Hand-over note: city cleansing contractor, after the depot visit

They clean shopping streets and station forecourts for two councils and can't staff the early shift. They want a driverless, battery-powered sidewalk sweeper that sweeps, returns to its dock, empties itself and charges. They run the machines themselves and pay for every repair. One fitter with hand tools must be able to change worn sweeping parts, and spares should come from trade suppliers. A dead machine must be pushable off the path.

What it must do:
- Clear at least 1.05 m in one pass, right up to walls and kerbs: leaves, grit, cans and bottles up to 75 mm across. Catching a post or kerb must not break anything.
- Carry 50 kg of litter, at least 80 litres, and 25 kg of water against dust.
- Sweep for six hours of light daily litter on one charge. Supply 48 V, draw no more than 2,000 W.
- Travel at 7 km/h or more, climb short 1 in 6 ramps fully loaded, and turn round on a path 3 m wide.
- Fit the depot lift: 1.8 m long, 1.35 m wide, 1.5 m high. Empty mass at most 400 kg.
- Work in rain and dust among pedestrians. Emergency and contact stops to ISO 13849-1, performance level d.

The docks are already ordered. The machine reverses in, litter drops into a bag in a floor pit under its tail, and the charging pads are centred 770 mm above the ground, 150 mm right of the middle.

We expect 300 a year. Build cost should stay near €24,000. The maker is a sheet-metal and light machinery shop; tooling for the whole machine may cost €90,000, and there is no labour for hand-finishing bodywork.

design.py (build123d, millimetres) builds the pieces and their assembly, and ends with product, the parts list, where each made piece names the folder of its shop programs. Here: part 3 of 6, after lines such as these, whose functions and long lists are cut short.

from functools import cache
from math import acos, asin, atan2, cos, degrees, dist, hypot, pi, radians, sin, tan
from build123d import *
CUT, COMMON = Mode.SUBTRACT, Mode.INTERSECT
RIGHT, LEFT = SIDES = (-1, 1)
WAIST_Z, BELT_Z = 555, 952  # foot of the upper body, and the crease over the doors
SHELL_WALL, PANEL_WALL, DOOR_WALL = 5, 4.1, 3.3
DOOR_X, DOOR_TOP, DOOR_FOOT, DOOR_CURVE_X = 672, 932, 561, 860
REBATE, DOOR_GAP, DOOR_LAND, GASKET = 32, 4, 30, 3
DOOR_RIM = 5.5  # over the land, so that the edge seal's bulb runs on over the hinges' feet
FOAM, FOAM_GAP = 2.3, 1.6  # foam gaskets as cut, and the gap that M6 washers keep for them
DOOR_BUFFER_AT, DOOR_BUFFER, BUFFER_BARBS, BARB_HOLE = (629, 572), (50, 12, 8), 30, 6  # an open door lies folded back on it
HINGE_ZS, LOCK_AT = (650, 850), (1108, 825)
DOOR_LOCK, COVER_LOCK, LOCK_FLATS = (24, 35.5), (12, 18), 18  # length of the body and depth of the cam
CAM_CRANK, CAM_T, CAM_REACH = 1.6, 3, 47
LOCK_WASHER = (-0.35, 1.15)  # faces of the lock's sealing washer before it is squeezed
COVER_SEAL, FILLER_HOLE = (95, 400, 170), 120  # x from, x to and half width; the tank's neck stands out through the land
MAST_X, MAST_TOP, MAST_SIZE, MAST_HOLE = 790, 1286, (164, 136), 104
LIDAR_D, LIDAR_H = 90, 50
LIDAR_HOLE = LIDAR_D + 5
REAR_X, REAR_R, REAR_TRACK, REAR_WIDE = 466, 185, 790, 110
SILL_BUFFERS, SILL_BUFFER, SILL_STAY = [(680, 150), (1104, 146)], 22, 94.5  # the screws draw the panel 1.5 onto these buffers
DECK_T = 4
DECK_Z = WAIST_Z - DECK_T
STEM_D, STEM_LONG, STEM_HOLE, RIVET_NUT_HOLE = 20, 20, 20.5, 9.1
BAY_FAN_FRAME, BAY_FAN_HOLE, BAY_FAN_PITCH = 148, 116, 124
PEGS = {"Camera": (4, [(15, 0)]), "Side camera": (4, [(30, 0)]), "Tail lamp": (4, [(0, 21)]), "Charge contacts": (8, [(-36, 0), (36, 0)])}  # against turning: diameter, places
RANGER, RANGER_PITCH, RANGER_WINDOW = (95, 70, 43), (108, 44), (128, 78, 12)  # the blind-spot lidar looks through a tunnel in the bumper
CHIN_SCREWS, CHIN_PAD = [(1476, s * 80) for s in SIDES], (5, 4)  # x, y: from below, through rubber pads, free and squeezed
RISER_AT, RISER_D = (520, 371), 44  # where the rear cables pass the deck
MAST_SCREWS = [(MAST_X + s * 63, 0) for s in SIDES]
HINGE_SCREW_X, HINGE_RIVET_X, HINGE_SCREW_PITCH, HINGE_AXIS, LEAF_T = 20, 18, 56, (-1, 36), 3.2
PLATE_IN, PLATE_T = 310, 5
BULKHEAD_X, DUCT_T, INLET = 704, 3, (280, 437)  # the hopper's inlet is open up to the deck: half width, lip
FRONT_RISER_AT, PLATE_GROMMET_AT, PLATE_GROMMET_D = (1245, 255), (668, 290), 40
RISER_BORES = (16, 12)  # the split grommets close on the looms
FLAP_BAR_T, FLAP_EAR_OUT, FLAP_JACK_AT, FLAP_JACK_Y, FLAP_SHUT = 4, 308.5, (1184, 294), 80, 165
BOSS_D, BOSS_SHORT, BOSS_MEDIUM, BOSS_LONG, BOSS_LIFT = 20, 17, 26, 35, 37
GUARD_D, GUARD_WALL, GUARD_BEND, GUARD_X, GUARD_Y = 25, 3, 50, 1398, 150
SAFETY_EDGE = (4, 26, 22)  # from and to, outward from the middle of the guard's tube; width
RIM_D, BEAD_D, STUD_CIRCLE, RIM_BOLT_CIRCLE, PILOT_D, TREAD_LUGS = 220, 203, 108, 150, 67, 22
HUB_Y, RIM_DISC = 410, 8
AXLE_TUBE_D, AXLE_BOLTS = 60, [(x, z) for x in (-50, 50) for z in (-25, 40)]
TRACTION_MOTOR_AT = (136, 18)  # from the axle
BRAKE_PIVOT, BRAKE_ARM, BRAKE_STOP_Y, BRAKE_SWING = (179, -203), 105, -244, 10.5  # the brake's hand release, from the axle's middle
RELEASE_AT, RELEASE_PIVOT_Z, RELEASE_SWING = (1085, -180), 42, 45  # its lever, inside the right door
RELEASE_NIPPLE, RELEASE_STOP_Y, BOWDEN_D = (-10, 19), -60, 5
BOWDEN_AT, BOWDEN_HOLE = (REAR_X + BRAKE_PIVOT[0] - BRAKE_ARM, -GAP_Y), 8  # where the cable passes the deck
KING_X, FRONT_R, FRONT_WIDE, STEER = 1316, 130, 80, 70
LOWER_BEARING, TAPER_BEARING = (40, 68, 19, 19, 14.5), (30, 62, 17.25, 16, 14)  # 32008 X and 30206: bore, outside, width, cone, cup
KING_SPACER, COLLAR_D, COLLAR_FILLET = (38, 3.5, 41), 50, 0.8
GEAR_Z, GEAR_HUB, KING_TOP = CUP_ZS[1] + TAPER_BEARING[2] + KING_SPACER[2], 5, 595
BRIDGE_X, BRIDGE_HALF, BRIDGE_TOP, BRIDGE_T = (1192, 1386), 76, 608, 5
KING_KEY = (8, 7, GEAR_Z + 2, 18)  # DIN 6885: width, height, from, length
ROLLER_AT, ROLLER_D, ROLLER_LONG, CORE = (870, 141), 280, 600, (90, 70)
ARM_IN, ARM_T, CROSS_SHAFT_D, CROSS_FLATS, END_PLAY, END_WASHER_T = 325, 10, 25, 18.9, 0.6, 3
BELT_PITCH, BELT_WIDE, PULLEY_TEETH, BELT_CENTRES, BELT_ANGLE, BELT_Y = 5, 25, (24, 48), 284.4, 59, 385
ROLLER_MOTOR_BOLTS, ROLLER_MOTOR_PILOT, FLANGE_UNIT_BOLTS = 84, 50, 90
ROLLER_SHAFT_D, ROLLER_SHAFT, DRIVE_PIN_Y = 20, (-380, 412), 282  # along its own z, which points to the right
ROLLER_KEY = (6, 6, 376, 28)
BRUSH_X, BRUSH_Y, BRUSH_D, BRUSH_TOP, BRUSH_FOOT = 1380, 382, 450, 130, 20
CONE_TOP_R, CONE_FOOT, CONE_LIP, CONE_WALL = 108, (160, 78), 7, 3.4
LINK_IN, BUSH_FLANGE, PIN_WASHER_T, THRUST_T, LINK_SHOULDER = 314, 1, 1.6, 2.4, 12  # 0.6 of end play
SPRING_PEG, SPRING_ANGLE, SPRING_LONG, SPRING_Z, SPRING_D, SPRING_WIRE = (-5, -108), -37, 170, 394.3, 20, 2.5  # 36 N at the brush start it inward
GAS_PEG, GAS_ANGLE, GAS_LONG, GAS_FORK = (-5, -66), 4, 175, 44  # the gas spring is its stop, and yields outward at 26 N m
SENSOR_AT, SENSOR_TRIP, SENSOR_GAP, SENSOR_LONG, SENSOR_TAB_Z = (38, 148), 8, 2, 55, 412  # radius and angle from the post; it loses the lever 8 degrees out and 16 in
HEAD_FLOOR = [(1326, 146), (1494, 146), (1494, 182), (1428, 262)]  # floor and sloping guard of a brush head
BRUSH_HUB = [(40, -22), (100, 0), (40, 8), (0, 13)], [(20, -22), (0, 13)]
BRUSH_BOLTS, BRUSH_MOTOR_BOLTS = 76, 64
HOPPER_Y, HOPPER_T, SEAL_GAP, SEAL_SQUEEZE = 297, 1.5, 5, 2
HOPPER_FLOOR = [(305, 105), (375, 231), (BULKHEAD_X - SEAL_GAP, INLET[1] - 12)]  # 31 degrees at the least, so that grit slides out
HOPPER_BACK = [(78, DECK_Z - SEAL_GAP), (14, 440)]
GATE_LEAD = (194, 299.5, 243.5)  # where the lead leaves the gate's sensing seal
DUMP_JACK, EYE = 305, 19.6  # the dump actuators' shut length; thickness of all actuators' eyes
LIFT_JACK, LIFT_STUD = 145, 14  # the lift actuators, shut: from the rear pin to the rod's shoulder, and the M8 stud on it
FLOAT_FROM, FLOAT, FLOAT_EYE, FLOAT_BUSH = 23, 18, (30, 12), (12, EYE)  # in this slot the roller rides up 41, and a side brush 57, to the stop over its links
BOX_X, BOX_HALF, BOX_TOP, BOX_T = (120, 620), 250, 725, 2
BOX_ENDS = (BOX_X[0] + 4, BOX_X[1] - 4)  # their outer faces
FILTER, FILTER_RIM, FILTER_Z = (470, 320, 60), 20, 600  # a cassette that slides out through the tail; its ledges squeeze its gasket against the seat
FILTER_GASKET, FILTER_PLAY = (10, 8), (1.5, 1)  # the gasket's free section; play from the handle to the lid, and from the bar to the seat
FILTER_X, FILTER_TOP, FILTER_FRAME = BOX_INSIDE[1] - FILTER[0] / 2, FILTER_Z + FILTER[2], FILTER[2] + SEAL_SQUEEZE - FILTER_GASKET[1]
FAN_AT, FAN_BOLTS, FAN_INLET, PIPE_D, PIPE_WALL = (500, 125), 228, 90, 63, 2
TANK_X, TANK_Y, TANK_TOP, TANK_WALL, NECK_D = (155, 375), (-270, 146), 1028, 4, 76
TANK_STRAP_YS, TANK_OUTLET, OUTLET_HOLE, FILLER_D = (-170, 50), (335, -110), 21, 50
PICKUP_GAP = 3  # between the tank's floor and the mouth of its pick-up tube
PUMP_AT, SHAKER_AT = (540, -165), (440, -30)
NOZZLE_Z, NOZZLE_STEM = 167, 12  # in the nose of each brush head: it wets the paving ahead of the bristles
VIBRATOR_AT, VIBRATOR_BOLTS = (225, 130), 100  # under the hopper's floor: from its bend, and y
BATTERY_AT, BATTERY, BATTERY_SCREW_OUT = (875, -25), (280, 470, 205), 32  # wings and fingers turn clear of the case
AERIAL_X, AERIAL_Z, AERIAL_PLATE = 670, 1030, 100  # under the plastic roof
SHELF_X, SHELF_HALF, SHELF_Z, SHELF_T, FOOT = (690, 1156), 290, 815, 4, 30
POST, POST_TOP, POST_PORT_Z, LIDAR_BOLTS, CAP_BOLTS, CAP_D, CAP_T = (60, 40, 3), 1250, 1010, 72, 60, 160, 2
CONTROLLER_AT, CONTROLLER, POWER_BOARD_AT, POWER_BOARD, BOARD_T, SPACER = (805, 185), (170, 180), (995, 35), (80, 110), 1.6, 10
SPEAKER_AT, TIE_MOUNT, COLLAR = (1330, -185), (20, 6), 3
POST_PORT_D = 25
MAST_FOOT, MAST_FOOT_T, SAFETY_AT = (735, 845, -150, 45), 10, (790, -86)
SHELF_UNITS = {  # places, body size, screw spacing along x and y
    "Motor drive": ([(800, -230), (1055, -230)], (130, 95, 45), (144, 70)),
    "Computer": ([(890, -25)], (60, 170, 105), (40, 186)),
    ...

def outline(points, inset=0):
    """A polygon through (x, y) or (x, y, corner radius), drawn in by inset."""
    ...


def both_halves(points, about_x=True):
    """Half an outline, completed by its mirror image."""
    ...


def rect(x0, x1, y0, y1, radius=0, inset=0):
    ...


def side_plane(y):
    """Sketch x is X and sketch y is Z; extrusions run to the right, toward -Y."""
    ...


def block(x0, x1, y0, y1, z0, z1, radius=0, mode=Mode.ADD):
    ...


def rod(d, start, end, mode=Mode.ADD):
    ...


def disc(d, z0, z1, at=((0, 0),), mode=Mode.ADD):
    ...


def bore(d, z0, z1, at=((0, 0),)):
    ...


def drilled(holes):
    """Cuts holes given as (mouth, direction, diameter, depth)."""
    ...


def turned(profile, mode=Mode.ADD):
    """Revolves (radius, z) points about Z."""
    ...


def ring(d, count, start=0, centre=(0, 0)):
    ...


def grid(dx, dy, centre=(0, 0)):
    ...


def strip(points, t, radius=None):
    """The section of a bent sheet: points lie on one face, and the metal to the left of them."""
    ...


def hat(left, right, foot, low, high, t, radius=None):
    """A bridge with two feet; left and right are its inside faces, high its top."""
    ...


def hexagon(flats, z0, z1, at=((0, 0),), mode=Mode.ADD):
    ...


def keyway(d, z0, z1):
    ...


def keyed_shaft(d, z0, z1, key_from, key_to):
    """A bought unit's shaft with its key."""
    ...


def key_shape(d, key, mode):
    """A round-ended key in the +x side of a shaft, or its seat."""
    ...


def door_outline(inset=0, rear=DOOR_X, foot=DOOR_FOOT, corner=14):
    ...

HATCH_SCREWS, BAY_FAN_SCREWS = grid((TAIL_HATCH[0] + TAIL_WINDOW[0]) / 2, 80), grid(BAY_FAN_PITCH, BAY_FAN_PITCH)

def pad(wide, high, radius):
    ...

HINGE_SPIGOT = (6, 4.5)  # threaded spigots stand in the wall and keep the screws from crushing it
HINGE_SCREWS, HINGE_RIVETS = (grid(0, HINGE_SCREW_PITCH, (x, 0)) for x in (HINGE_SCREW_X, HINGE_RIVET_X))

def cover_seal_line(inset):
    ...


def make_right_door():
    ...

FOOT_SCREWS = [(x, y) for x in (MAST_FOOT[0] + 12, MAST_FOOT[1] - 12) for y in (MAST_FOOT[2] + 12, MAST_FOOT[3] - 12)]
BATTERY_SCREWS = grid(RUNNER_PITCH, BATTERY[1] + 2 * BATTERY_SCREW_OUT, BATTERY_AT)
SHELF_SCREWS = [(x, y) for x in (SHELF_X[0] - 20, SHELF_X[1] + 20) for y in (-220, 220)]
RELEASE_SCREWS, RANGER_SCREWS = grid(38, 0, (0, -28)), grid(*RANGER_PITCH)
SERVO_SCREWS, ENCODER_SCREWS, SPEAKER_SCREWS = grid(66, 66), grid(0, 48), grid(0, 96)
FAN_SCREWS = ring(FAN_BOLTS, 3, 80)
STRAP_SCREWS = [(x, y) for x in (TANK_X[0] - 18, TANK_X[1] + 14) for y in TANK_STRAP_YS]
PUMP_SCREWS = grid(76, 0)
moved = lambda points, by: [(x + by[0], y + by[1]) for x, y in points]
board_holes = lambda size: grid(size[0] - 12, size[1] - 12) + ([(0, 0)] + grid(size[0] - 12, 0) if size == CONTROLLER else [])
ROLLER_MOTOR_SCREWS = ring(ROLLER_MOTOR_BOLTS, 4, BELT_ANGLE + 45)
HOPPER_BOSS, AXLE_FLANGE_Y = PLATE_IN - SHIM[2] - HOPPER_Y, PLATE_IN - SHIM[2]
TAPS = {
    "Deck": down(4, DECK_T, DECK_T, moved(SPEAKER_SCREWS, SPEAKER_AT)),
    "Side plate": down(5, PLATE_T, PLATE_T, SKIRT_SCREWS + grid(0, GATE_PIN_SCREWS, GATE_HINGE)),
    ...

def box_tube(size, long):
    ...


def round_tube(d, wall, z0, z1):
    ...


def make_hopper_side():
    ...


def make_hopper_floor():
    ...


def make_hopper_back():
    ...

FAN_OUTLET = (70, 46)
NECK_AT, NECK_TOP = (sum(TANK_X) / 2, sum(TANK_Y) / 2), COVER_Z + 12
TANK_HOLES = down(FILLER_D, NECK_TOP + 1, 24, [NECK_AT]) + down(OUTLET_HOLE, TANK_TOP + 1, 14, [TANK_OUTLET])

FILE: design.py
def tank_body(inset):
    with BuildPart() as tank:
        extrude(Plane.XY.offset(BOX_TOP + inset) * rect(*TANK_X, *TANK_Y, inset=inset), TANK_TOP - BOX_TOP - 2 * inset)
        fillet(tank.edges(), 20 - inset)
        disc(NECK_D - 2 * inset, TANK_TOP - 10, NECK_TOP - inset, [NECK_AT])
        rims = tank.edges().filter_by(GeomType.CIRCLE).filter_by(lambda e: e.is_closed).sort_by(Axis.Z)
        fillet(rims[0], 4 + inset)
        fillet(tank.edges().sort_by(Axis.Z)[-1], 8 - inset)
    return tank.part


def make_water_tank():
    with BuildPart() as tank:
        add(tank_body(0))
        add(tank_body(TANK_WALL), mode=CUT)
        drilled(TANK_HOLES)
    return tank.part


# ======== Electrics bay and mast


def make_shelf():
    with BuildPart() as shelf:
        extrude(Plane.XZ * hat(*SHELF_X, FOOT + 2, WAIST_Z, SHELF_Z, SHELF_T, 5), SHELF_HALF, both=True)
        for s in SIDES:  # cooling windows in both legs
            extrude(Plane.YZ.offset(SHELF_X[0] - 10) * rect(*sorted((s * 40, s * 230)), WAIST_Z + 60, SHELF_Z - 60, 25), SHELF_X[1] - SHELF_X[0] + 20, mode=CUT)
        bore(7.5, WAIST_Z, WAIST_Z + SHELF_T, SHELF_SCREWS)
        bore(6.6, SHELF_Z - SHELF_T, SHELF_Z, FOOT_SCREWS)
        drilled(TAPS["Shelf"])
    return shelf.part


POST_Z = SHELF_Z + MAST_FOOT_T
POST_PORT = [((POST[0] / 2, 0, POST_PORT_Z - POST_Z), (-1, 0, 0), POST_PORT_D, 14)]


def make_mast_foot():
    with BuildPart() as foot:  # spreads a push on the lidar over the shelf
        block(*MAST_FOOT, 0, MAST_FOOT_T, 10)
        drilled(TAPS["Mast foot"])
    return foot.part


def make_mast_gasket():
    with BuildPart() as gasket:
        extrude(outline(pad(*MAST_SIZE, 34), 1), FOAM)
        bore(MAST_HOLE, 0, FOAM)
        bore(13, 0, FOAM, moved(MAST_SCREWS, (-MAST_X, 0)))
    return gasket.part


def make_mast_post():
    with BuildPart() as post:
        box_tube(POST, POST_TOP - POST_Z)
        drilled(POST_PORT)
    return post.part


def make_aerial_plate():
    half = AERIAL_PLATE / 2
    with BuildPart() as plate:  # also the aerial's ground plane
        block(AERIAL_X - half, MAST_X - POST[0] / 2, -half, half, 0, SHELF_T, 25)
        bore(STEM_HOLE, 0, SHELF_T, [(AERIAL_X, 0)])
    return plate.part


def make_lidar_plate():
    with BuildPart() as plate:
        disc(LIDAR_D, 0, SHELF_T)
        bore(24, 0, SHELF_T, [(-8, 0)])
        bore(5.5, 0, SHELF_T, ring(LIDAR_BOLTS, 2, 90))
    return plate.part


def make_lidar_cap():
    with BuildPart() as cap:  # keeps sun and rain off the window
        disc(CAP_D, 0, CAP_T)
        bore(4.5, 0, CAP_T, ring(CAP_BOLTS, 3))
    return cap.part


def bare_board(size):
    block(-size[0] / 2, size[0] / 2, -size[1] / 2, size[1] / 2, 0, BOARD_T)
    bore(3.2, 0, BOARD_T, board_holes(size))


def make_controller_board():
    with BuildPart() as board:
        bare_board(CONTROLLER)
    return board.part


def make_power_board():
    with BuildPart() as board:
        bare_board(POWER_BOARD)
    return board.part


# ======== Sockets of the bought units

UP, DOWN, AHEAD, BEHIND, ACROSS = (0, 0, 1), (0, 0, -1), (1, 0, 0), (-1, 0, 0), (0, 1, 0)
PLUGS = {  # the socket's collar (diameter, or width and height), and how far the plug stands out
    "M23": ((23,), 64), "M12 power": ((12,), 46), "M12": ((12,), 40), "M8": ((8,), 30), "SMA": ((6.3,), 14), "RJ45": ((16, 14), 22), "SB50": ((38, 18), 32), "XT90": ((22, 11), 20),
    "XT60": ((16, 9), 14), "Powerpole": ((25, 9), 16), "Micro-Fit 2x9": ((32, 8), 8), "Micro-Fit 2x5": ((19, 8), 8), "Micro-Fit": ((14, 8), 8), "Superseal": ((14, 13), 20), "fitting": ((10,), 0), "ring": ((), 11), "ferrule": ((), 5), "lead": ((), 0)}
in_stem = lambda by, long=STEM_LONG: {"lead": (by, (0, 0, -long), DOWN)}
STUD_PITCH = {"Fuse holder": 62, "Isolator": 56, "Contactor": 36}
lug = lambda name, end, out: ("ring M8", (0, end * STUD_PITCH[name] / 2, SHELF_UNITS[name][1][2]), out)
SOCKETS = {  # piece: {name: (plug, foot of the socket, way out)}
    "Transaxle": {"phases": ("M23 3", (150, -110, 98), (0, -1, 0)), "feedback": ("M12 12", (120, -110, 98), (0, -1, 0))},
    "Roller motor": {"phases": ("M23 3", (0, -18, -215), DOWN), "feedback": ("M12 8", (0, 22, -215), DOWN)},
    "Brush motor": {"lead": ("M12 power 4", (-44, 0, 26), BEHIND)},
    "Steering servo": {"lead": ("M12 power 4", (0, 0, 170), UP)},
    "Steering encoder": {"lead": ("M8 3", (0, 0, 24), UP)},
    "Lift actuator": {"lead": ("M8 5", (-40, 0, 14), DOWN)},
    "Dump actuator": {"lead": ("M8 5", (20, 0, 31), AHEAD)},
    "Flap actuator": {"lead": ("M8 5", (-40, 0, 14), DOWN)},
    "Swing sensor": {"lead": ("M8 4", (0, 0, SENSOR_LONG), UP)},
    "Gate seal": {"lead": ("lead", GATE_LEAD, (0.755, 0, 0.656))},
    "Safety controller": {"lead": ("Micro-Fit 2x9", (-30, -10, 45), UP)},
    "Fan": {"lead": ("M12 power 4", (42, 0, 115), AHEAD)},
    "Pump": {"lead": ("M8 3", (0, 55, 68), UP), "in": ("fitting", (-30, 55, 38), BEHIND), "right": ("fitting", (30, 44, 38), AHEAD), "left": ("fitting", (30, 66, 38), AHEAD)},
    "Tank outlet": {"lead": ("fitting", (14, 0, 7), AHEAD)},
    "Speaker": {"lead": ("M8 3", (-40, 0, 18), BEHIND)},
    "Hopper vibrator": {"lead": ("M8 3", (35, 0, 36), AHEAD)},
    "Safety edge": {"lead": ("lead", (0, GUARD_Y + SAFETY_EDGE[1] - 7, 0), BEHIND)},
    "Lidar": {"lead": ("M12 8", (-8, 0, 0), DOWN)},
    "Battery": {"power": ("SB50", (80, 235, 120), ACROSS), "bus": ("M8 3", (-80, 235, 150), ACROSS), "charge": ("SB50", (-80, -235, 130), (0, -1, 0))},
    "Motor drive": {"supply": ("XT90", (44, 22, 45), UP), "control": ("Micro-Fit 2x3", (44, -22, 45), UP), "phases": ("Powerpole 3", (-44, -20, 45), UP), "feedback": ("Micro-Fit 2x5", (-44, 20, 45), UP)},
    "Computer": {"supply": ("Micro-Fit 2x2", (0, 72, 105), UP), "lidar": ("RJ45", (0, 25, 105), UP), "ranger": ("RJ45", (0, 0, 105), UP), "audio": ("Micro-Fit 2x1", (0, -72, 105), UP),
                 "rear": ("SMA", (-14, 50, 105), UP), "left": ("SMA", (14, 50, 105), UP), "front": ("SMA", (14, -35, 105), UP), "right": ("SMA", (-14, -35, 105), UP),
                 "satellite": ("SMA", (-14, -55, 105), UP), "mobile": ("SMA", (14, -55, 105), UP)},
    "Converter": {"in": ("XT60", (18, -40, 36), UP), "out": ("XT60", (-15, 40, 36), UP)},
    "Distribution block": {"plus": ("ferrule", (55, -8, 28), AHEAD), "minus": ("ferrule", (44, 22, 25), ACROSS), "return": ("ferrule", (38, 0, 45), UP),
                           "traction": ("XT90", (-40, 0, 45), UP), "board": ("XT60", (-14, 0, 45), UP), "roller": ("XT90", (12, 0, 45), UP)},
    "Fuse holder": {"in": lug("Fuse holder", 1, ACROSS), "out": lug("Fuse holder", -1, AHEAD)},
    "Isolator": {"in": lug("Isolator", -1, AHEAD), "out": lug("Isolator", 1, AHEAD), "tap": ("ferrule", (26, 0, 12), AHEAD)},
    "Contactor": {"in": lug("Contactor", 1, AHEAD), "out": lug("Contactor", -1, (0, -1, 0)), "coil": ("Micro-Fit 2x2", (-26, 0, 40), BEHIND)},
    "Head lamp": in_stem("M8 3"), "Tail lamp": in_stem("M8 3"), "Marker lamp": in_stem("M8 3"), "Screen": in_stem("M8 4"), "Shaker": in_stem("M8 3"),
    "Ultrasonic ranger": in_stem("M8 4"), "Camera": in_stem("SMA"), "Side camera": in_stem("SMA", 11), "Stop button": in_stem("M8 4", 44),
    "Reset button": in_stem("M8 3"), "Bay fan": in_stem("M8 3", 42),
    "Bumper ranger": in_stem("M12 8", DECK_T), "Charge contacts": in_stem("lead"), "Aerial": in_stem("lead"), "Nozzle": in_stem("fitting", NOZZLE_STEM)}


def plug_size(by):
    return next(size for name, size in PLUGS.items() if by.startswith(name))


def sockets(piece):
    for by, at, out in SOCKETS[piece].values():
        collar, seat = plug_size(by)[0], Plane(at, z_dir=out).offset(-1)
        if len(collar) == 1:
            add(Solid.make_cylinder(collar[0] / 2, COLLAR + 1, seat))
        elif collar:
            extrude(seat * outline(pad(*collar, 1)), COLLAR + 1)


# ======== Bought: running gear


def make_transaxle():
    """Axis along Y; differential and two gear stages on the left, motor and brake ahead of the right tube."""
    (mx, mz), (px, py) = TRACTION_MOTOR_AT, BRAKE_PIVOT
    with BuildPart() as axle:
        rod(AXLE_TUBE_D, (0, -350, 0), (0, 350, 0))
        with BuildSketch(side_plane(130)):
            SlotCenterPoint((mx / 2, mz / 2), (mx, mz), 128)
            Circle(80)
        extrude(amount=90)
        rod(110, (0, 5, 0), (0, 165, 0))
        rod(122, (mx, 40, mz), (mx, -140, mz))
        rod(104, (mx, -140, mz), (mx, -195, mz))
        block(mx - 30, mx + 30, -110, -40, mz + 50, mz + 98, 3)
        for s in SIDES:  # lugs and pin of the release arm, and the stop for its cable
            block(px - 8, px + 8, py - 8, -190, *sorted((mz + s * 10.2, mz + s * 16)))
        disc(6, mz - 16, mz + 16, [BRAKE_PIVOT])
        block(0, px - BRAKE_ARM + 12, BRAKE_STOP_Y - 5, BRAKE_STOP_Y, mz - 11, mz + 11)
        drilled([((px - BRAKE_ARM, BRAKE_STOP_Y, mz), (0, -1, 0), BOWDEN_D + 0.5, 5)])
        for s in SIDES:
            extrude(side_plane(s * (AXLE_FLANGE_Y - 6)) * rect(-64, 64, -42, 54, 12), 6, both=True)
            drilled([((x, s * AXLE_FLANGE_Y, z), (0, -s, 0), 10, 12) for x, z in AXLE_BOLTS] + [((0, s * 350, 0), (0, -s, 0), 30.1, 160)])
        sockets("Transaxle")
    return axle.part


def make_brake_arm():
    with BuildPart() as arm:  # draws the brake's armature back against its springs
        block(-BRAKE_ARM - 9, 0, -2.5, 2.5, -10, 10)
        disc(14, -10, 10)
        bore(6.1, -10, 10)
    return arm.part


def make_release_base():
    z = RELEASE_PIVOT_Z
    with BuildPart() as base:
        block(-28, 28, RELEASE_STOP_Y - 8, 18, 0, 3, 5)
        for s in SIDES:
            block(*sorted((s * 4, s * 7)), -14, 14, 0, z + 10)
        rod(8, (-7, 0, z), (7, 0, z))
        block(-7, 7, RELEASE_STOP_Y - 5, RELEASE_STOP_Y, 0, RELEASE_NIPPLE[1] + 8)
        drilled([((0, RELEASE_STOP_Y, RELEASE_NIPPLE[1]), (0, -1, 0), BOWDEN_D + 0.5, 5)])
        bore(6.6, 0, 3, RELEASE_SCREWS)
    return base.part


def make_release_lever():
    (y, low), z = RELEASE_NIPPLE, RELEASE_PIVOT_Z
    with BuildPart() as lever:
        extrude(Plane.YZ * outline([(y, low - 6, 3), (y + 14, low - 6, 5), (10, z), (6, z + 62), (-6, z + 62), (y, z)]), 3.9, both=True)
        turned([(0, z + 58), (10, z + 58, 2), (10, z + 138, 8), (0, z + 138)])
        rod(8.1, (-7, 0, z), (7, 0, z), CUT)
    return lever.part


def make_half_shaft():
    with BuildPart() as shaft:  # five M12 studs on 108, pilot 67
        turned([(0, 190.2), (15, 190.2), (15, 350.3), (28, 350.3), (28, HUB_Y - 12), (65, HUB_Y - 12), (65, HUB_Y), (PILOT_D / 2, HUB_Y), (PILOT_D / 2, HUB_Y + 26, 3),
                (26, HUB_Y + 26), (26, HUB_Y + 18), (0, HUB_Y + 18)])
        hexagon(32, HUB_Y + 18, HUB_Y + 32)
        bore(16, HUB_Y + 26, HUB_Y + 32)
        disc(12, HUB_Y, HUB_Y + 23, ring(STUD_CIRCLE, 5))
    return shaft.part


TYRE_Y = REAR_TRACK / 2
RIM_SEAT = [(RIM_D / 2, 48), (RIM_D / 2, 44), (BEAD_D / 2, 42)]


def make_rear_rim():
    seat, y = [(r, TYRE_Y + w) for r, w in both_halves(RIM_SEAT)], TYRE_Y
    with BuildPart() as rim:
        turned(seat + [(97, y - 46), (95, HUB_Y, 8), (PILOT_D / 2 + 0.1, HUB_Y), (PILOT_D / 2 + 0.1, HUB_Y + RIM_DISC), (93, HUB_Y + RIM_DISC, 8), (97, y + 46)])
        bore(13, 0, 500, ring(STUD_CIRCLE, 5))
        bore(8, 0, 500, ring(RIM_BOLT_CIRCLE, 6, 25))
    return rim.part


def make_rim_bolts():
    with BuildPart() as bolts:
        at = ring(RIM_BOLT_CIRCLE, 6, 25)
        disc(8, HUB_Y, HUB_Y + RIM_DISC + 10, at)
        hexagon(13, HUB_Y - 5, HUB_Y, at)
        hexagon(13, HUB_Y + RIM_DISC, HUB_Y + RIM_DISC + 7, at)
    return bolts.part


def make_rear_tyre():
    half = REAR_WIDE / 2
    section = [RIM_SEAT[2], RIM_SEAT[1], (RIM_D / 2 + 6, half - 3, 8), (150, half + 1, 90), (REAR_R, half - 7, 12)]
    with BuildPart() as notch:
        for s in SIDES:
            extrude(Plane.XZ.rotated((0, 0, s * 90 / TREAD_LUGS)) * outline([(r, TYRE_Y + s * w) for r, w in ((REAR_R + 2, 8), (REAR_R - 9, 12), (REAR_R - 11, half - 10), (REAR_R - 20, half + 2), (REAR_R + 2, half + 2))]), 7, both=True)
    with BuildPart() as tyre:
        turned([(p[0], TYRE_Y + p[1], *p[2:]) for p in both_halves(section)])
        add([Rot(Z=360 * k / TREAD_LUGS) * notch.part for k in range(TREAD_LUGS)], mode=CUT)
    return tyre.part


def make_front_wheel():
    half = FRONT_WIDE / 2
    with BuildPart() as wheel:
        turned(both_halves([(20.5, half - 14), (23.495, half - 14), (23.495, half), (32, half), (34, 6, 5), (82, 6, 5), (86, half - 4), (100, half, 20), (FRONT_R, half - 4, 18)]))
    return wheel.part


def sleeve(inside, outside, z0, z1):
    with BuildPart() as part:
        disc(outside, z0, z1)
        bore(inside, z0, z1)
    return part.part


def make_wheel_bearing_outer():
    return sleeve(28.7, 47, 0, 14)


def make_wheel_bearing_inner():
    return sleeve(20, 28.6, 0, 14)


def make_kingpin_cup():
    _, outside, _, _, wide = TAPER_BEARING
    with BuildPart() as cup:
        turned([(24.7, 0), (outside / 2, 0, 1), (outside / 2, wide), (28.2, wide)])
    return cup.part


def make_kingpin_cone():
    inside, _, total, wide, cup = TAPER_BEARING
    with BuildPart() as cone:
        turned([(inside / 2, total - wide), (24.98, total - wide), (28.17, cup), (21, cup + 1), (21, total), (inside / 2, total, 1)])
    return cone.part


def make_lower_cup():
    _, outside, _, _, wide = LOWER_BEARING
    with BuildPart() as cup:
        turned([(28.2, 0), (outside / 2, 0, 1), (outside / 2, wide), (31.8, wide)])
    return cup.part


def make_lower_cone():
    inside, _, total, _, cup = LOWER_BEARING
    with BuildPart() as cone:
        turned([(inside / 2, 0), (28.17, 0), (31.77, cup), (25.5, cup + 1), (25.5, total), (inside / 2, total, 1)])
    return cone.part


def make_kingpin_seal():
    lip, rim = COLLAR_D / 2 - 0.9, LOWER_BEARING[1] / 2
    with BuildPart() as seal:  # both lips press on the kingpin's collar
        turned([(lip, 0), (rim, 0), (rim, 8), (lip, 8), (lip, 6.5), (lip + 2.4, 5), (lip + 2.4, 3), (lip, 1.5)])
    return seal.part


def make_kingpin_nut():
    with BuildPart() as nut:
        disc(36, 0, 8)
        bore(20, 0, 8)
        with PolarLocations(18, 4):
            Box(5, 5, 20, mode=CUT)
    return nut.part


def make_gear_key():
    with BuildPart() as key:
        key_shape(25, KING_KEY, Mode.ADD)
    return key.part


def make_pulley_key():
    with BuildPart() as key:
        key_shape(20, ROLLER_KEY, Mode.ADD)
    return key.part


def make_encoder_magnet():
    with BuildPart() as magnet:  # the brass carrier keeps the magnet clear of the steel kingpin
        disc(6, 0, 3)
        disc(12, 3, 9)
    return magnet.part


def make_steering_encoder():
    with BuildPart() as encoder:
        disc(20, KING_TOP + 8 - BRIDGE_TOP, 0)
        block(-12, 12, -30, 30, 0, 4, 8)
        disc(36, 0, 24)
        bore(4.5, 0, 4, ENCODER_SCREWS)
        sockets("Steering encoder")
    return encoder.part


def make_steering_servo():
    with BuildPart() as servo:
        disc(40, -3, 0)
        block(-40, 40, -40, 40, 0, 8, 6)
        disc(62, 8, 72)
        block(-27, 27, -27, 27, 72, 170, 8)
        bore(14.1, -3, 40)
        bore(5.5, 0, 8, SERVO_SCREWS)
        sockets("Steering servo")
    return servo.part


def make_servo_shaft():
    end = GEAR_Z + GEAR_HUB + 1 - BRIDGE_TOP
    with BuildPart() as shaft:
        keyed_shaft(14, end, 39.9, end + 2, end + 32)
    return shaft.part


# ======== Bought: sweeping gear


def make_roller_brush():
    half, r = ROLLER_LONG / 2, ROLLER_D / 2
    with BuildPart() as row:  # one row of tufts
        extrude(outline([(CORE[0] / 2 - 2, -4), (r - 0.6, -12), (r - 0.6, 12), (CORE[0] / 2 - 2, 4)]), half, both=True)
        for z in range(40 - ROLLER_LONG // 2, ROLLER_LONG // 2, 40):
            block(CORE[0] / 2 + 6, r, -15, 15, z - 3, z + 3, mode=CUT)
    with BuildPart() as roller:
        disc(CORE[0], -half, half)
        add([Rot(Z=22.5 + 45 * k) * row.part for k in range(8)])
        bore(CORE[1], -half, half)
        for s in SIDES:  # slots for the hubs' drive pins
            block(-46, 46, -4.1, 4.1, *sorted((s * (DRIVE_PIN_Y - 5), s * half)), mode=CUT)
    return roller.part


def make_drive_pin():
    with BuildPart() as pin:
        round_tube(8, 1.5, 0, CORE[0])  # as squeezed from 8.5
        block(0, 4, -0.4, 0.4, 0, CORE[0], mode=CUT)
    return pin.part


def make_flange_unit():
    with BuildPart() as unit:
        extrude(outline([(72, 0, 12), (0, 35, 30), (-72, 0, 12), (0, -35, 30)]), 12)
        disc(60, 0, 25.5)
        bore(30.1, 0, 26)
        bore(12, 0, 12, grid(FLANGE_UNIT_BOLTS, 0))
    return unit.part


def make_flange_unit_ring():
    with BuildPart() as inner:
        disc(30, 2.3, 33.3)
        bore(20, 0, 34)
        rod(6, (9, 0, 29), (16, 0, 29), CUT)
    return inner.part


def make_roller_motor():
    with BuildPart() as motor:  # flange on z = 0, shaft along +z
        disc(ROLLER_MOTOR_PILOT, 0, 14)
        disc(100, -70, 0)
        disc(92, -215, -70)
        for z in range(-200, -80, 16):
            disc(102, z, z + 6)
        bore(19.1, -50, 14)
        bore(6, -16, 0, ROLLER_MOTOR_SCREWS)
        sockets("Roller motor")
    return motor.part


def make_roller_motor_shaft():
    end = BELT_Y + 14 - ARM_IN
    with BuildPart() as shaft:
        keyed_shaft(19, -49.9, end, end - 40, end - 2)
    return shaft.part


PULLEY_RS = [count * BELT_PITCH / (2 * pi) - 0.57 for count in PULLEY_TEETH]  # HTD 5M, over the teeth


def pulley(count, r, d, hub, flanged):
    """Centred on its belt, with its hub on the given side."""
    with BuildPart() as wheel:
        disc(2 * r, -13.5, 13.5)
        bore(3.1, -14, 14, ring(2 * r - 1.2, count))
        for s in SIDES * flanged:
            disc(2 * r + 7, *sorted((s * 13.5, s * 15)))
        disc(d + 14, *sorted((hub * 13.5, hub * 26)))
        bore(d, -26, 26)
        keyway(d, -26, 26)
        rod(6, (0, 0, hub * 20.5), (0, 20, hub * 20.5), CUT)
    return wheel.part


def make_motor_pulley():
    return pulley(PULLEY_TEETH[0], PULLEY_RS[0], 19, -1, True)


def make_roller_pulley():
    return pulley(PULLEY_TEETH[1], PULLEY_RS[1], 20, 1, False)


def make_roller_belt():
    small, large = PULLEY_RS
    wrap = degrees(acos((large - small) / BELT_CENTRES))
    with BuildPart() as belt:  # its teeth are left off
        for back, mode in ((1.8, Mode.ADD), (0, CUT)):
            with BuildSketch():
                with BuildLine():
                    a = CenterArc((0, 0), large + back, wrap, 360 - 2 * wrap)
                    b = CenterArc((BELT_CENTRES, 0), small + back, -wrap, 2 * wrap)
                    Line(a @ 1, b @ 0)
                    Line(b @ 1, a @ 0)
                make_face()
            extrude(amount=BELT_WIDE / 2, both=True, mode=mode)
    return belt.part


BRUSH_DISC = (BRUSH_TOP - 21, BRUSH_TOP - CONE_WALL)


def make_side_brush():
    low, high = BRUSH_DISC
    with BuildPart() as brush:
        turned([(20.2, low), (66, low), (BRUSH_D / 2 - 50, BRUSH_FOOT), (BRUSH_D / 2, BRUSH_FOOT), (102, high - 6), (98, high), (20.2, high)])
        with PolarLocations(BRUSH_D / 2 - 40, 36):
            Box(100, 5, 120, mode=CUT)
        bore(9, low, high, ring(BRUSH_BOLTS, 3, 60))
    return brush.part


def make_brush_motor():
    with BuildPart() as motor:  # flange on z = 0, shaft down
        turned([(0, 30), (13.05, 30), (13.05, -3), (22.5, -3), (22.5, 0), (40, 0), (40, 52), (38, 54), (38, 118, 14), (0, 118)])
        bore(6, 0, 14, ring(BRUSH_MOTOR_BOLTS, 4, 45))
        rod(18, (-30, 0, 26), (-44, 0, 26))
        sockets("Brush motor")
    return motor.part


def make_brush_motor_shaft():
    top = BRUSH_TOP - HEAD_FLOOR[0][1] - 4
    end, shoulder = top + BRUSH_HUB[0][0][1] + 0.5, top + BRUSH_HUB[0][-1][1]
    with BuildPart() as shaft:
        keyed_shaft(20, end, shoulder, end + 3, shoulder - 3)
        disc(26, shoulder, 29.9)
        bore(8, end, end + 20)
    return shaft.part


def eye(z):
    rod(20, (0, -EYE / 2, z), (0, EYE / 2, z))


def jack(name, motor_end, tube_end):
    """A screw actuator's housing: rear pin along y at the origin, rod along +z, motor at -x."""
    with BuildPart() as housing:
        eye(0)
        block(-10, 10, -EYE / 2, EYE / 2, 0, 14)
        block(-58, 20, -20, 20, 14, 48, 12)
        disc(38, 48, motor_end, [(-37, 0)])
        disc(30, 48, tube_end)
        bore(20.1, 48, tube_end)
        rod(10.15, (0, -20, 0), (0, 20, 0), CUT)
        sockets(name)
    return housing.part


def make_lift_actuator():
    return jack("Lift actuator", 106, 138)


def make_lift_rod():
    with BuildPart() as ram:
        disc(20, 49, LIFT_JACK)
        disc(8, LIFT_JACK, LIFT_JACK + LIFT_STUD)
    return ram.part


def make_dump_actuator():
    return jack("Dump actuator", 200, 250)


def eyed_rod(shut):
    with BuildPart() as ram:
        disc(20, 49, shut - 12)
        block(-8, 8, -EYE / 2, EYE / 2, shut - 14, shut)
        eye(shut)
        rod(10.15, (0, -20, shut), (0, 20, shut), CUT)
    return ram.part


def make_dump_rod():
    return eyed_rod(DUMP_JACK)


def make_flap_actuator():
    return jack("Flap actuator", 96, 148)


def make_flap_rod():
    return eyed_rod(FLAP_SHUT)


def make_gas_spring():
    with BuildPart() as cylinder:
        rod(18, (0, -9, 0), (0, 9, 0))
        disc(10, 6, 14)
        disc(18, 14, 107)
        bore(8.1, 18, 107)
        rod(10.15, (0, -20, 0), (0, 20, 0), CUT)
    return cylinder.part


def make_gas_spring_rod():
    with BuildPart() as ram:  # the lever's pin runs free along the fork when the brush tucks in
        disc(8, 70, GAS_LONG - 14)
        extrude(Plane.XZ * rect(-10, 10, GAS_LONG - 16, GAS_LONG + GAS_FORK, 3), 5, both=True)
        with BuildSketch(Plane.XZ):
            SlotCenterPoint((0, GAS_LONG + GAS_FORK), (0, GAS_LONG + 0.2), FLOAT_BUSH[0] + 0.4)
        extrude(amount=5, both=True, mode=CUT)
    return ram.part


def make_swing_sensor():
    with BuildPart() as sensor:
        disc(12, 0, SENSOR_LONG)
        sockets("Swing sensor")
    return sensor.part


def flanged_bush(inside, outside, long, flange, t):
    with BuildPart() as bush:
        disc(outside + 0.06, t - long, 0)  # sold oversize, for an H7 seat
        disc(flange, 0, t)
        bore(inside + 0.06, -long, t)
    return bush.part


def make_link_bush():
    return flanged_bush(10, 12, 9, 18, 1)


def make_thrust_washer():
    return sleeve(10.2, 18, 0, THRUST_T)


def make_float_bush():
    return flanged_bush(10, *FLOAT_BUSH, 18, BUSH_FLANGE)


def make_swing_spring():
    r, wire = (SPRING_D - SPRING_WIRE) / 2, SPRING_WIRE / 2
    loop = r - wire - 5  # each loop bears on the far side of a 10 shoulder
    with BuildPart() as spring:  # its close coils are drawn as a tube
        round_tube(SPRING_D, SPRING_WIRE, loop + r, SPRING_LONG - loop - r)
        for z, way in ((loop, 1), (SPRING_LONG - loop, -1)):
            block(-r, r, -1, 1, *sorted((z + way * r, z + way * (r + SPRING_WIRE))))
            with Locations(Plane((0, 0, z), ACROSS, AHEAD)):
                Torus(r, wire)
    return spring.part


def make_hopper_vibrator():
    with BuildPart() as vibrator:  # runs while the gate is open, and shakes damp litter down the floor
        block(-VIBRATOR_BOLTS / 2 - 13, VIBRATOR_BOLTS / 2 + 13, -18, 18, 0, 6, 6)
        block(-30, 30, -14, 14, 6, 16)
        rod(50, (-35, 0, 33), (35, 0, 33))
        bore(9, 0, 6, grid(VIBRATOR_BOLTS, 0))
        sockets("Hopper vibrator")
    return vibrator.part


def make_pivot_bush():
    return flanged_bush(25, 28, 16.5, 35, 1.5)


def make_gate_bush():
    return flanged_bush(16, 18, 7, 24, 1)


def hopper_sheets():
    return [side_plane(y).location * make_hopper_side() for y in (HOPPER_Y, HOPPER_T - HOPPER_Y)] + [make_hopper_floor(), make_hopper_back()]

def make_gate_seal():
    top, toe = HOPPER_BACK[1], HOPPER_FLOOR[0]
    along = Vector(toe[0] - top[0], 0, toe[1] - top[1])
    rim = Plane((top[0], 0, top[1]), along, Vector(0, 1, 0).cross(along))
    with BuildPart() as seal:
        extrude(rim.offset(-7) * rect(0, along.length, -HOPPER_Y - 3.5, HOPPER_Y + 3.5), 7 + SEAL_GAP + SEAL_SQUEEZE)
        extrude(rim.offset(-7) * rect(10, along.length - 10, 5 - HOPPER_Y, HOPPER_Y - 5), 20, mode=CUT)
        add(hopper_sheets(), mode=CUT)
    return seal.part


def make_hopper_seal():
    (rear, top), (front, lip), y = HOPPER_BACK[0], HOPPER_FLOOR[-1], HOPPER_Y
    far, high = BULKHEAD_X + SEAL_SQUEEZE, DECK_Z + SEAL_SQUEEZE
    with BuildPart() as seal:  # squeezed against the deck and round the inlet
        extrude(Plane.XZ * outline([(rear - 2, high), (rear - 6, top - 7), (front - 7, top - 7), (front - 7, lip - 5), (far, lip - 2), (far, high)]), y + 3, both=True)
        block(rear + 8, far, 5 - y, y - 5, lip + 6, high, mode=CUT)
        add(hopper_sheets(), mode=CUT)
    return seal.part


# ======== Bought: air and water


def make_filter():
    x, y, high = FILTER[0] / 2, FILTER[1] / 2, FILTER_FRAME
    handle = BOX_ENDS[0] - FOAM_GAP + FILTER_PLAY[0] - FILTER_X
    pleats = [outline([(k - 7, high), (k, 12), (k + 7, high)]) for k in range(-200, 201, 20)]
    with BuildPart() as panel:  # few of its pleats are drawn
        block(-x, x, -y, y, 0, high, 6)
        extrude([(Plane.XZ * pleat).face() for pleat in pleats], y - FILTER_RIM, both=True, mode=CUT)
        block(FILTER_RIM - x, x - FILTER_RIM, SHAKER_AT[1] - 14, SHAKER_AT[1] + 14, high - 6, FILTER[2] - FILTER_PLAY[1])  # the bar that the shaker beats on
        block(handle, -x, -60, 60, high - 14, high - 10)  # the lid keeps it in by its handle
        block(handle, handle + 3, -60, 60, high - 30, high - 10)
    return panel.part


def make_filter_gasket():
    (wide, high), rim = FILTER_GASKET, pad(*FILTER[:2], 30)
    with BuildPart() as gasket:  # its hollow bulb is drawn solid
        extrude(Pos(Z=FILTER_FRAME) * outline(rim, (FILTER_RIM - wide) / 2), high)
        extrude(Pos(Z=FILTER_FRAME) * outline(rim, (FILTER_RIM + wide) / 2), high, mode=CUT)
    return gasket.part


def stem(long=STEM_LONG):
    """The M20 x 1.5 stem of a panel fitting, behind the panel's face at z = 0."""
    disc(STEM_D, -long, 0)


def pegs(name):
    if name in PEGS:
        disc(PEGS[name][0], 0.5 - SHELL_WALL, 0, PEGS[name][1])


def make_shaker():
    reach = BOX_TOP - BOX_T - FILTER_TOP + FILTER_PLAY[1]
    with BuildPart() as shaker:  # hangs in the filter box; its rubber foot beats on the filter's bar
        stem()
        disc(52, 0, 54)
        disc(24, 54, reach)
        sockets("Shaker")
    return shaker.part


def make_fan():
    y, z = FAN_OUTLET
    with BuildPart() as fan:
        turned([(0, 0), (104, 0), (104, 88, 12), (42, 88), (42, 140, 6), (0, 140)])
        disc(22, 0, 4, FAN_SCREWS)
        disc(214, 0, 4)
        rod(PIPE_D + 7, (0, y, z), (-130, y, z))
        bore(200, 3, 82)
        bore(FAN_INLET, 0, 3)
        bore(12.1, 80, 120)
        rod(PIPE_D - 4, (0, y - 2, z), (-105, y, z), CUT)
        rod(PIPE_D + 0.1, (-105, y, z), (-130, y, z), CUT)
        bore(5.5, 0, 4, FAN_SCREWS)
        sockets("Fan")
    return fan.part


def make_impeller():
    with BuildPart() as wheel:
        disc(160, 74, 78)
        disc(12, 78, 119.9)
        with Locations((0, 0, 42)):
            with PolarLocations(58, 9):
                Box(44, 2, 66, rotation=(0, 0, 40))
    return wheel.part


def make_tank_cap():
    r = FILLER_D / 2
    with BuildPart() as cap:  # a hollow rubber bung; its bead snaps under the neck's wall
        turned([(0, 12), (34, 12, 3), (34, 0), (r + 0.6, 0), (r + 0.6, -5), (r + 1.5, -6.5), (r - 1, -12), (r - 3.5, -12), (r - 3.5, 4), (0, 4)])
    return cap.part


def make_tank_outlet():
    mouth = BOX_TOP + TANK_WALL + PICKUP_GAP - TANK_TOP - 2.5
    with BuildPart() as outlet:  # its tube picks the water up from the tank's floor
        turned([(0, 0), (8, 0), (8, -9.5), (8.7, -9.5), (7, -16), (5, -16), (5, mouth), (0, mouth)])  # barbed behind its grommet
        hexagon(22, 0, 14)
        rod(12, (0, 0, 7), (14, 0, 7))
        sockets("Tank outlet")
    return outlet.part


def make_tank_strap():
    x0, x1 = TANK_X
    with BuildPart() as strap:
        extrude(Plane.XZ * rect(x0, x1, BOX_TOP - 50, TANK_TOP, 20, -2), 12, both=True)
        block(x0 - 30, x1 + 24, -12, 12, BOX_TOP, BOX_TOP + 2)
        extrude(Plane.XZ * rect(x0, x1, BOX_TOP - 50, TANK_TOP, 20), 12, both=True, mode=CUT)
        split(bisect_by=Plane.XY.offset(BOX_TOP))
        block(x0 + 50, x0 + 90, -16, 16, TANK_TOP, TANK_TOP + 14, 4)  # cam buckle
        bore(5.5, BOX_TOP, BOX_TOP + 2, {(x, 0) for x, _ in STRAP_SCREWS})
    return strap.part


def make_pump():
    with BuildPart() as pump:
        block(-46, 46, -30, 30, 0, 4, 6)
        block(-18, 18, -30, 30, 4, 14)
        rod(52, (0, -65, 36), (0, 30, 36))
        block(-30, 30, 30, 80, 6, 68, 8)
        bore(5.5, 0, 4, PUMP_SCREWS)
        sockets("Pump")
    return pump.part


def make_nozzle():
    with BuildPart() as nozzle:  # its tip is angled 45 degrees toward +x
        disc(10, -NOZZLE_STEM, 0)
        hexagon(16, 0, 6)
        disc(12, 6, 20)
        rod(8, (0, 0, 14), (11, 0, 25))
        sockets("Nozzle")
    return nozzle.part


# ======== Bought: electrics


def make_battery():
    x, y, high = BATTERY[0] / 2, BATTERY[1] / 2, BATTERY[2]
    foot = y + BATTERY_SCREW_OUT + 12
    with BuildPart() as battery:
        block(-x, x, -y, y, 0, high, 10)
        block(-x - 2, x + 2, -y - 2, y + 2, high - 24, high, 12)
        block(50 - x, x - 50, -foot, foot, 0, 4, 6)
        bore(7.5, 0, 4, moved(BATTERY_SCREWS, [-v for v in BATTERY_AT]))
        for s in SIDES:  # handles
            block(-55, 55, *sorted((s * (y - 10), s * (y + 38))), high - 38, high - 28, 9)
            block(-45, 45, *sorted((s * y, s * (y + 28))), high - 38, high - 28, 5, CUT)
        sockets("Battery")
    return battery.part


def shelf_unit(name):
    """A housing on a foot 4 thick, with holes for M4 screws."""
    _, (x, y, high), (dx, dy) = SHELF_UNITS[name]
    block(-x / 2, x / 2, -y / 2, y / 2, 0, high, 4)
    block(-dx / 2 - 6, dx / 2 + 6, -dy / 2 - 6, dy / 2 + 6, 0, 4, 3)
    bore(4.5, 0, 4, grid(dx, dy))
    return x, y, high


def studs(high, pitch):
    """Two M8 terminal studs, their nuts standing clear by a cable lug's thickness."""
    disc(8, high, high + 14, grid(0, pitch))
    hexagon(13, high + 3, high + 9.5, grid(0, pitch))


def make_motor_drive():
    with BuildPart() as drive:
        x, y, high = shelf_unit("Motor drive")
        for k in range(-2, 3):
            block(10 * k - 2.5, 10 * k + 2.5, -y, y, high - 12, high, mode=CUT)
        sockets("Motor drive")
    return drive.part


def make_computer():
    with BuildPart() as computer:
        x, y, high = shelf_unit("Computer")
        for z in range(15, high - 15, 12):
            block(x / 2 - 8, x, -y, y, z, z + 6, mode=CUT)
        sockets("Computer")
    return computer.part


def make_converter():
    with BuildPart() as converter:
        x, y, high = shelf_unit("Converter")
        for k in range(-2, 3):
            block(-x, x, 10 * k - 2.5, 10 * k + 2.5, high - 10, high, mode=CUT)
        sockets("Converter")
    return converter.part


def make_distribution_block():
    with BuildPart() as unit:
        shelf_unit("Distribution block")
        sockets("Distribution block")
    return unit.part


def make_safety_controller():
    with BuildPart() as unit:
        shelf_unit("Safety controller")
        sockets("Safety controller")
    return unit.part


def make_bay_fan():
    with BuildPart() as fan:  # its mat is left off and its rotor is drawn fast
        extrude(outline(pad(BAY_FAN_FRAME, BAY_FAN_FRAME, 10)), 10)
        chamfer(fan.faces().sort_by(Axis.Z)[-1].edges(), 3)
        disc(BAY_FAN_HOLE - 2, -42, 0)
        bore(BAY_FAN_HOLE - 7, -39, 7)
        for y in range(-44, 45, 11):
            half = (52 ** 2 - (abs(y) + 3.5) ** 2) ** 0.5
            block(-half, half, y - 3.5, y + 3.5, -42, 10, mode=CUT)
        disc(40, -42, -8)
        with Locations((0, 0, -22)):
            with PolarLocations(34, 7):
                Box(34, 24, 1.5, rotation=(40, 0, 0))
        bore(4, 0, 7, BAY_FAN_SCREWS)
        sockets("Bay fan")
    return fan.part


def make_fuse_holder():
    with BuildPart() as holder:
        high = shelf_unit("Fuse holder")[2]
        studs(high, STUD_PITCH["Fuse holder"])
        block(-9, 9, -14, 14, high, high + 10, 2)
    return holder.part


def make_isolator():
    with BuildPart() as isolator:
        high = shelf_unit("Isolator")[2]
        studs(high, STUD_PITCH["Isolator"])
        disc(32, high, high + 30)
        block(-24, 24, -5, 5, high + 30, high + 48, 4)
    return isolator.part


def make_contactor():
    with BuildPart() as contactor:
        high = shelf_unit("Contactor")[2]
        studs(high, STUD_PITCH["Contactor"])
        block(-20, 20, -2, 2, high, high + 16)
        sockets("Contactor")
    return contactor.part


def make_terminal_boot():
    with BuildPart() as boot:  # grips the stud's end; the lug leaves along +x
        disc(21, 0, 17)
        block(0, 30, -10, 10, 0, 14)
        bore(17, 0, 10)
        bore(7.9, 10, 15)
        block(7, 30, -8, 8, 0, 12, mode=CUT)
    return boot.part


def make_aerial():
    with BuildPart() as puck:
        turned([(0, 0), (40, 0), (38, 16, 8), (0, 16)])
        stem()
    return puck.part


def make_safety_edge():
    """Wraps the guard's front bar and both its corners, which begin at x = 0."""
    (near, far, wide), half = SAFETY_EDGE, GUARD_Y - GUARD_BEND
    with BuildPart() as edge:  # hollow rubber round a chain of contacts, drawn solid
        with BuildLine() as path:
            TangentArc((0, GUARD_Y), (GUARD_BEND, half), tangent=(1, 0))
            Line((GUARD_BEND, half), (GUARD_BEND, -half))
            TangentArc((GUARD_BEND, -half), (0, -GUARD_Y), tangent=(0, -1))
        with BuildSketch(Plane((0, GUARD_Y, 0), ACROSS, AHEAD)):
            add(outline(both_halves([(near, wide / 2), (far, wide / 2, wide / 2 - 1)])))
            Circle(GUARD_D / 2 + 0.05, mode=CUT)
        sweep(path=path.wire())
    return edge.part


def make_speaker():
    with BuildPart() as speaker:
        block(-8, 8, -55, 55, 0, 4, 4)
        bore(72, 0, 4)
        turned([(0, 12), (12, 14), (35, 0), (40, 0), (40, 42, 8), (0, 42)])
        bore(4.5, 0, 4, SPEAKER_SCREWS)
        sockets("Speaker")
    return speaker.part


LIDAR_FOOT = POST_TOP + SHELF_T
LIDAR_TOP = MAST_TOP + LIDAR_H + 2


def make_lidar():
    high, r = LIDAR_TOP - LIDAR_FOOT, LIDAR_D / 2
    with BuildPart() as lidar:
        turned([(0, 0), (r, 0), (r, high - LIDAR_H), (r - 2, high - LIDAR_H + 2), (r - 2, high - 7), (r, high - 5), (r, high), (0, high)])
        bore(5, 0, 11, ring(LIDAR_BOLTS, 2, 90))
        bore(4, high - 9, high, ring(CAP_BOLTS, 3))
        sockets("Lidar")
    return lidar.part


def lamp(name, wide, high, radius, proud):
    with BuildPart() as unit:
        block(-wide / 2, wide / 2, -high / 2, high / 2, 0, proud, radius)
        chamfer(unit.faces().sort_by(Axis.Z)[-1].edges(), 2)
        stem()
        pegs(name)
        sockets(name)
    return unit.part


def make_head_lamp():
    return lamp("Head lamp", 128, 36, 10, 8)


def make_tail_lamp():
    return lamp("Tail lamp", 46, 58, 6, 10)


def make_marker_lamp():
    return lamp("Marker lamp", 36, 28, 13, 9)


def make_screen():
    return lamp("Screen", 250, 98, 10, 9)


def make_bumper_ranger():
    wide, high, deep = RANGER
    with BuildPart() as ranger:  # its window lies level with the floor of the bumper's groove
        extrude(outline(pad(wide, high, 8)), deep)
        chamfer(ranger.faces().sort_by(Axis.Z)[-1].edges(), 3)
        extrude(outline(pad(RANGER_PITCH[0] + 11, RANGER_PITCH[1] + 12, 4)), 4)
        bore(4.5, 0, 4, RANGER_SCREWS)
        disc(18, -DECK_T, 0)
        sockets("Bumper ranger")
    return ranger.part


def make_ultrasonic_ranger():
    with BuildPart() as ranger:
        turned([(0, 0), (17, 0), (15, 4), (8.5, 4), (8, 2.5), (0, 2.5)])
        stem()
        sockets("Ultrasonic ranger")
    return ranger.part


def make_camera():
    with BuildPart() as camera:
        turned([(0, 0), (18, 0), (18, 3), (14, 3), (14, 7, 2), (9, 7), (6, 12, 5), (0, 12)])
        stem()
        pegs("Camera")
        sockets("Camera")
    return camera.part


def make_side_camera():
    with BuildPart() as camera:
        block(-48, 48, -7, 7, 0, 4, 5)
        disc(11, 4, 7)
        disc(10, -11, 0)
        pegs("Side camera")
        sockets("Side camera")
    return camera.part


def make_charge_contacts():
    with BuildPart() as pads:
        block(-50, 50, -22, 22, 0, 9, 5)
        for s in SIDES:
            block(*sorted((s * 10, s * 42)), -15, 15, 9, 12, 3)
        stem()
        pegs("Charge contacts")
    return pads.part


def make_stop_button():
    with BuildPart() as body:
        disc(34, 0, 7)
        disc(22, -44, 0)
        bore(14.1, -6, 7)
        sockets("Stop button")
    return body.part


def make_stop_head():
    with BuildPart() as head:
        turned([(0, -1), (7, -1), (7, 12), (20, 12), (20, 24, 7), (0, 24)])
    return head.part


def make_reset_button():
    with BuildPart() as button:
        turned([(0, 0), (14, 0), (12.5, 3), (8, 3), (7, 2), (0, 2)])
        stem()
        sockets("Reset button")
    return button.part


def panel_nut(d, flats):
    with BuildPart() as nut:
        hexagon(flats, 0, 3)
        bore(d, 0, 3)
    return nut.part


def make_camera_nut():
    return panel_nut(10, 14)


def make_nozzle_nut():
    return panel_nut(10, 14)


def make_stop_nut():
    return panel_nut(22, 27)


def make_sensor_nut():
    return panel_nut(12, 17)


def make_panel_nut():
    return panel_nut(STEM_D, 24)


def grommet(hole, t, clear=None):
    with BuildPart() as part:
        r, inside = hole / 2, (clear or hole - 6) / 2
        turned([(inside, -2.5, 1.5), (r + 3, -2.5), (r + 3, 0), (r, 0), (r, t), (r + 3, t), (r + 3, t + 2.5), (inside, t + 2.5, 1.5)])
    return part.part


def make_deck_grommet():
    return grommet(RISER_D, DECK_T, RISER_BORES[0])


def make_small_deck_grommet():
    return grommet(RISER_D, DECK_T, RISER_BORES[1])


def make_lidar_grommet():
    return grommet(LIDAR_HOLE, SHELL_WALL)


def make_filler_grommet():
    return grommet(FILLER_HOLE, SHELL_WALL, NECK_D - 1)


def make_bowden_grommet():
    r, inside = BOWDEN_HOLE / 2, BOWDEN_D / 2 + 0.1
    with BuildPart() as part:
        turned([(inside, -DECK_T - 2), (r + 0.15, -DECK_T - 2, 1), (r + 0.15, 0), (r + 3, 0), (r + 3, 2, 1), (inside, 2, 1)])
    return part.part


def make_tank_grommet():
    r, top = OUTLET_HOLE / 2, TANK_WALL + 2.5
    with BuildPart() as part:  # a top hat; the outlet swells it behind the wall
        turned([(r - 3, -2.5), (r - 0.5, -2.5), (r + 0.4, -0.4), (r, 0), (r, TANK_WALL), (r + 3, TANK_WALL), (r + 3, top), (r - 3, top, 1.5)])
    return part.part


def make_post_grommet():
    return grommet(POST_PORT_D, POST[2])


def make_plate_grommet():
    return grommet(PLATE_GROMMET_D, PLATE_T)


def make_tie_mount():
    half, high = TIE_MOUNT[0] / 2, TIE_MOUNT[1]
    with BuildPart() as mount:
        block(-half, half, -half, half, 0, 2, 2)
        block(-5, 5, -4, 4, 2, high)
        block(-2.7, 2.7, -4, 4, 2, high - 2, mode=CUT)
    return mount.part


def make_board_spacer():
    with BuildPart() as spacer:
        hexagon(5.5, 0, SPACER)
        disc(3, -6, 0)
        bore(3, SPACER - 7, SPACER)
    return spacer.part


# ======== Bought: door furniture and seals


def hinge_foot():
    x, z = HINGE_AXIS
    with BuildPart() as foot:
        block(x - 5, 28, -38, 38, 0, 2.5)
        block(x - 5, x - 2.5, -38, 38, 0, z - 6)
        for s in SIDES:
            block(x - 5, x - 2.5, *sorted((s * 20, s * 38)), 0, z)
            rod(9, (x, s * 20, z), (x, s * 38, z))
        rod(4, (x, -20, z), (x, 20, z))
        disc(HINGE_SPIGOT[0], -HINGE_SPIGOT[1], 0, HINGE_SCREWS)
        bore(4, -HINGE_SPIGOT[1], 2.5, HINGE_SCREWS)
    return foot.part


def hinge_leaf():
    x, z = HINGE_AXIS
    with BuildPart() as leaf:
        block(x + 6, HINGE_RIVET_X + 7, -38, 38, REBATE + 0.05, REBATE + LEAF_T, 3)
        block(x, x + 7, -19.8, 19.8, REBATE + 0.05, REBATE + LEAF_T)
        rod(9, (x, -19.8, z), (x, 19.8, z))
        rod(4.1, (x, -20, z), (x, 20, z), CUT)
        bore(4.1, REBATE, REBATE + LEAF_T, HINGE_RIVETS)
    return leaf.part


def make_hinge_foot():
    return hinge_foot()


def make_hinge_leaf():
    return hinge_leaf()


def make_cover_hinge_foot():
    return hinge_foot()


def make_cover_hinge_leaf():
    return hinge_leaf()


def make_lock_washer():
    return sleeve(STEM_D, 36, *LOCK_WASHER)


def lock_body(long):
    with BuildPart() as body:
        disc(STEM_D, -long, LOCK_WASHER[1])
        block(-STEM_D, STEM_D, -LOCK_FLATS / 2, LOCK_FLATS / 2, -long, LOCK_WASHER[1], mode=COMMON)
        turned([(0, LOCK_WASHER[1]), (19, LOCK_WASHER[1]), (17, 4), (0, 4)])
        bore(12.1, -long, 4)
    return body.part


def lock_plug(long, grip):
    with BuildPart() as plug:
        disc(12, -grip, 4.1)
        disc(15, 4.1, 5.5)
        disc(16, -grip, -long - 0.1)
        block(-4, 4, -4, 4, 0.2 - grip - CAM_T, -grip)
        bore(6, -grip - CAM_T, 10 - grip)
        block(-4, 4, -1, 1, 0, 6, mode=CUT)
    return plug.part


def make_lock_body():
    return lock_body(DOOR_LOCK[0])


def make_lock_plug():
    return lock_plug(*DOOR_LOCK)


def make_cover_lock_body():
    return lock_body(COVER_LOCK[0])


def make_cover_lock_plug():
    return lock_plug(*COVER_LOCK)


def make_lock_cam():
    half = CAM_T / 2
    with BuildPart() as cam:
        extrude(Plane.XZ * strip([(-9, -half), (14, -half), (22, CAM_CRANK - half), (CAM_REACH, CAM_CRANK - half)], CAM_T), 9, both=True)
        block(-9, CAM_REACH, -8, 8, -5, 5, 7.5, COMMON)
        block(-4.05, 4.05, -4.05, 4.05, -5, 5, mode=CUT)
        for s in SIDES:  # ramps draw the door onto its gasket
            for face, fall in ((CAM_CRANK + half, 1.8), (CAM_CRANK - half, -0.8)):
                extrude(Plane.YZ.offset(24) * outline([(s, face), (8 * s, face), (8 * s, face - fall)]), CAM_REACH, dir=AHEAD, mode=CUT)
    return cam.part


@cache
def make_right_door_seal():
    with BuildPart() as seal:  # pushed onto the door's rim; its hollow bulb is drawn solid and nearly as squeezed
        extrude(Plane.XY.offset(-1.5) * door_outline(-2.5, corner=18), DOOR_RIM + 4)
        extrude(door_outline(10), 20, both=True, mode=CUT)
        add(make_right_door(), mode=CUT)
        for z in HINGE_ZS:
            block(DOOR_X - 5, DOOR_X + 30, z - 38, z + 38, -2, 1.5, mode=CUT)
    return seal.part


def make_left_door_seal():
    with BuildPart() as seal:
        mirror(make_right_door_seal(), Plane.YZ)
    return seal.part


def make_door_buffer():
    (long, high, t), r = DOOR_BUFFER, BARB_HOLE / 2
    with BuildPart() as barb:
        turned([(0, 0), (r, 0), (r, -SHELL_WALL), (r + 0.7, -SHELL_WALL), (r - 1, -SHELL_WALL - 4), (0, -SHELL_WALL - 4)])
    with BuildPart() as buffer:
        block(-long / 2, long / 2, -high / 2, high / 2, 0, t, 3)
        add([Pos(*at) * barb.part for at in grid(BUFFER_BARBS, 0)])
    return buffer.part


def make_sill_buffer():
    with BuildPart() as buffer:
        turned([(0, -12), (4, -12), (4, 0), (BOSS_D / 2, 0), (BOSS_D / 2, 3), (6, SILL_BUFFER, 5), (0, SILL_BUFFER)])
    return buffer.part


def make_chin_pad():
    return sleeve(6.5, 24, 0, CHIN_PAD[0])


def make_cover_seal():
    with BuildPart() as seal:  # a hollow bulb 35 high, drawn solid and as squeezed
        extrude(cover_seal_line(-16), REBATE - DOOR_WALL)
        extrude(cover_seal_line(-2), REBATE, mode=CUT)
    return seal.part
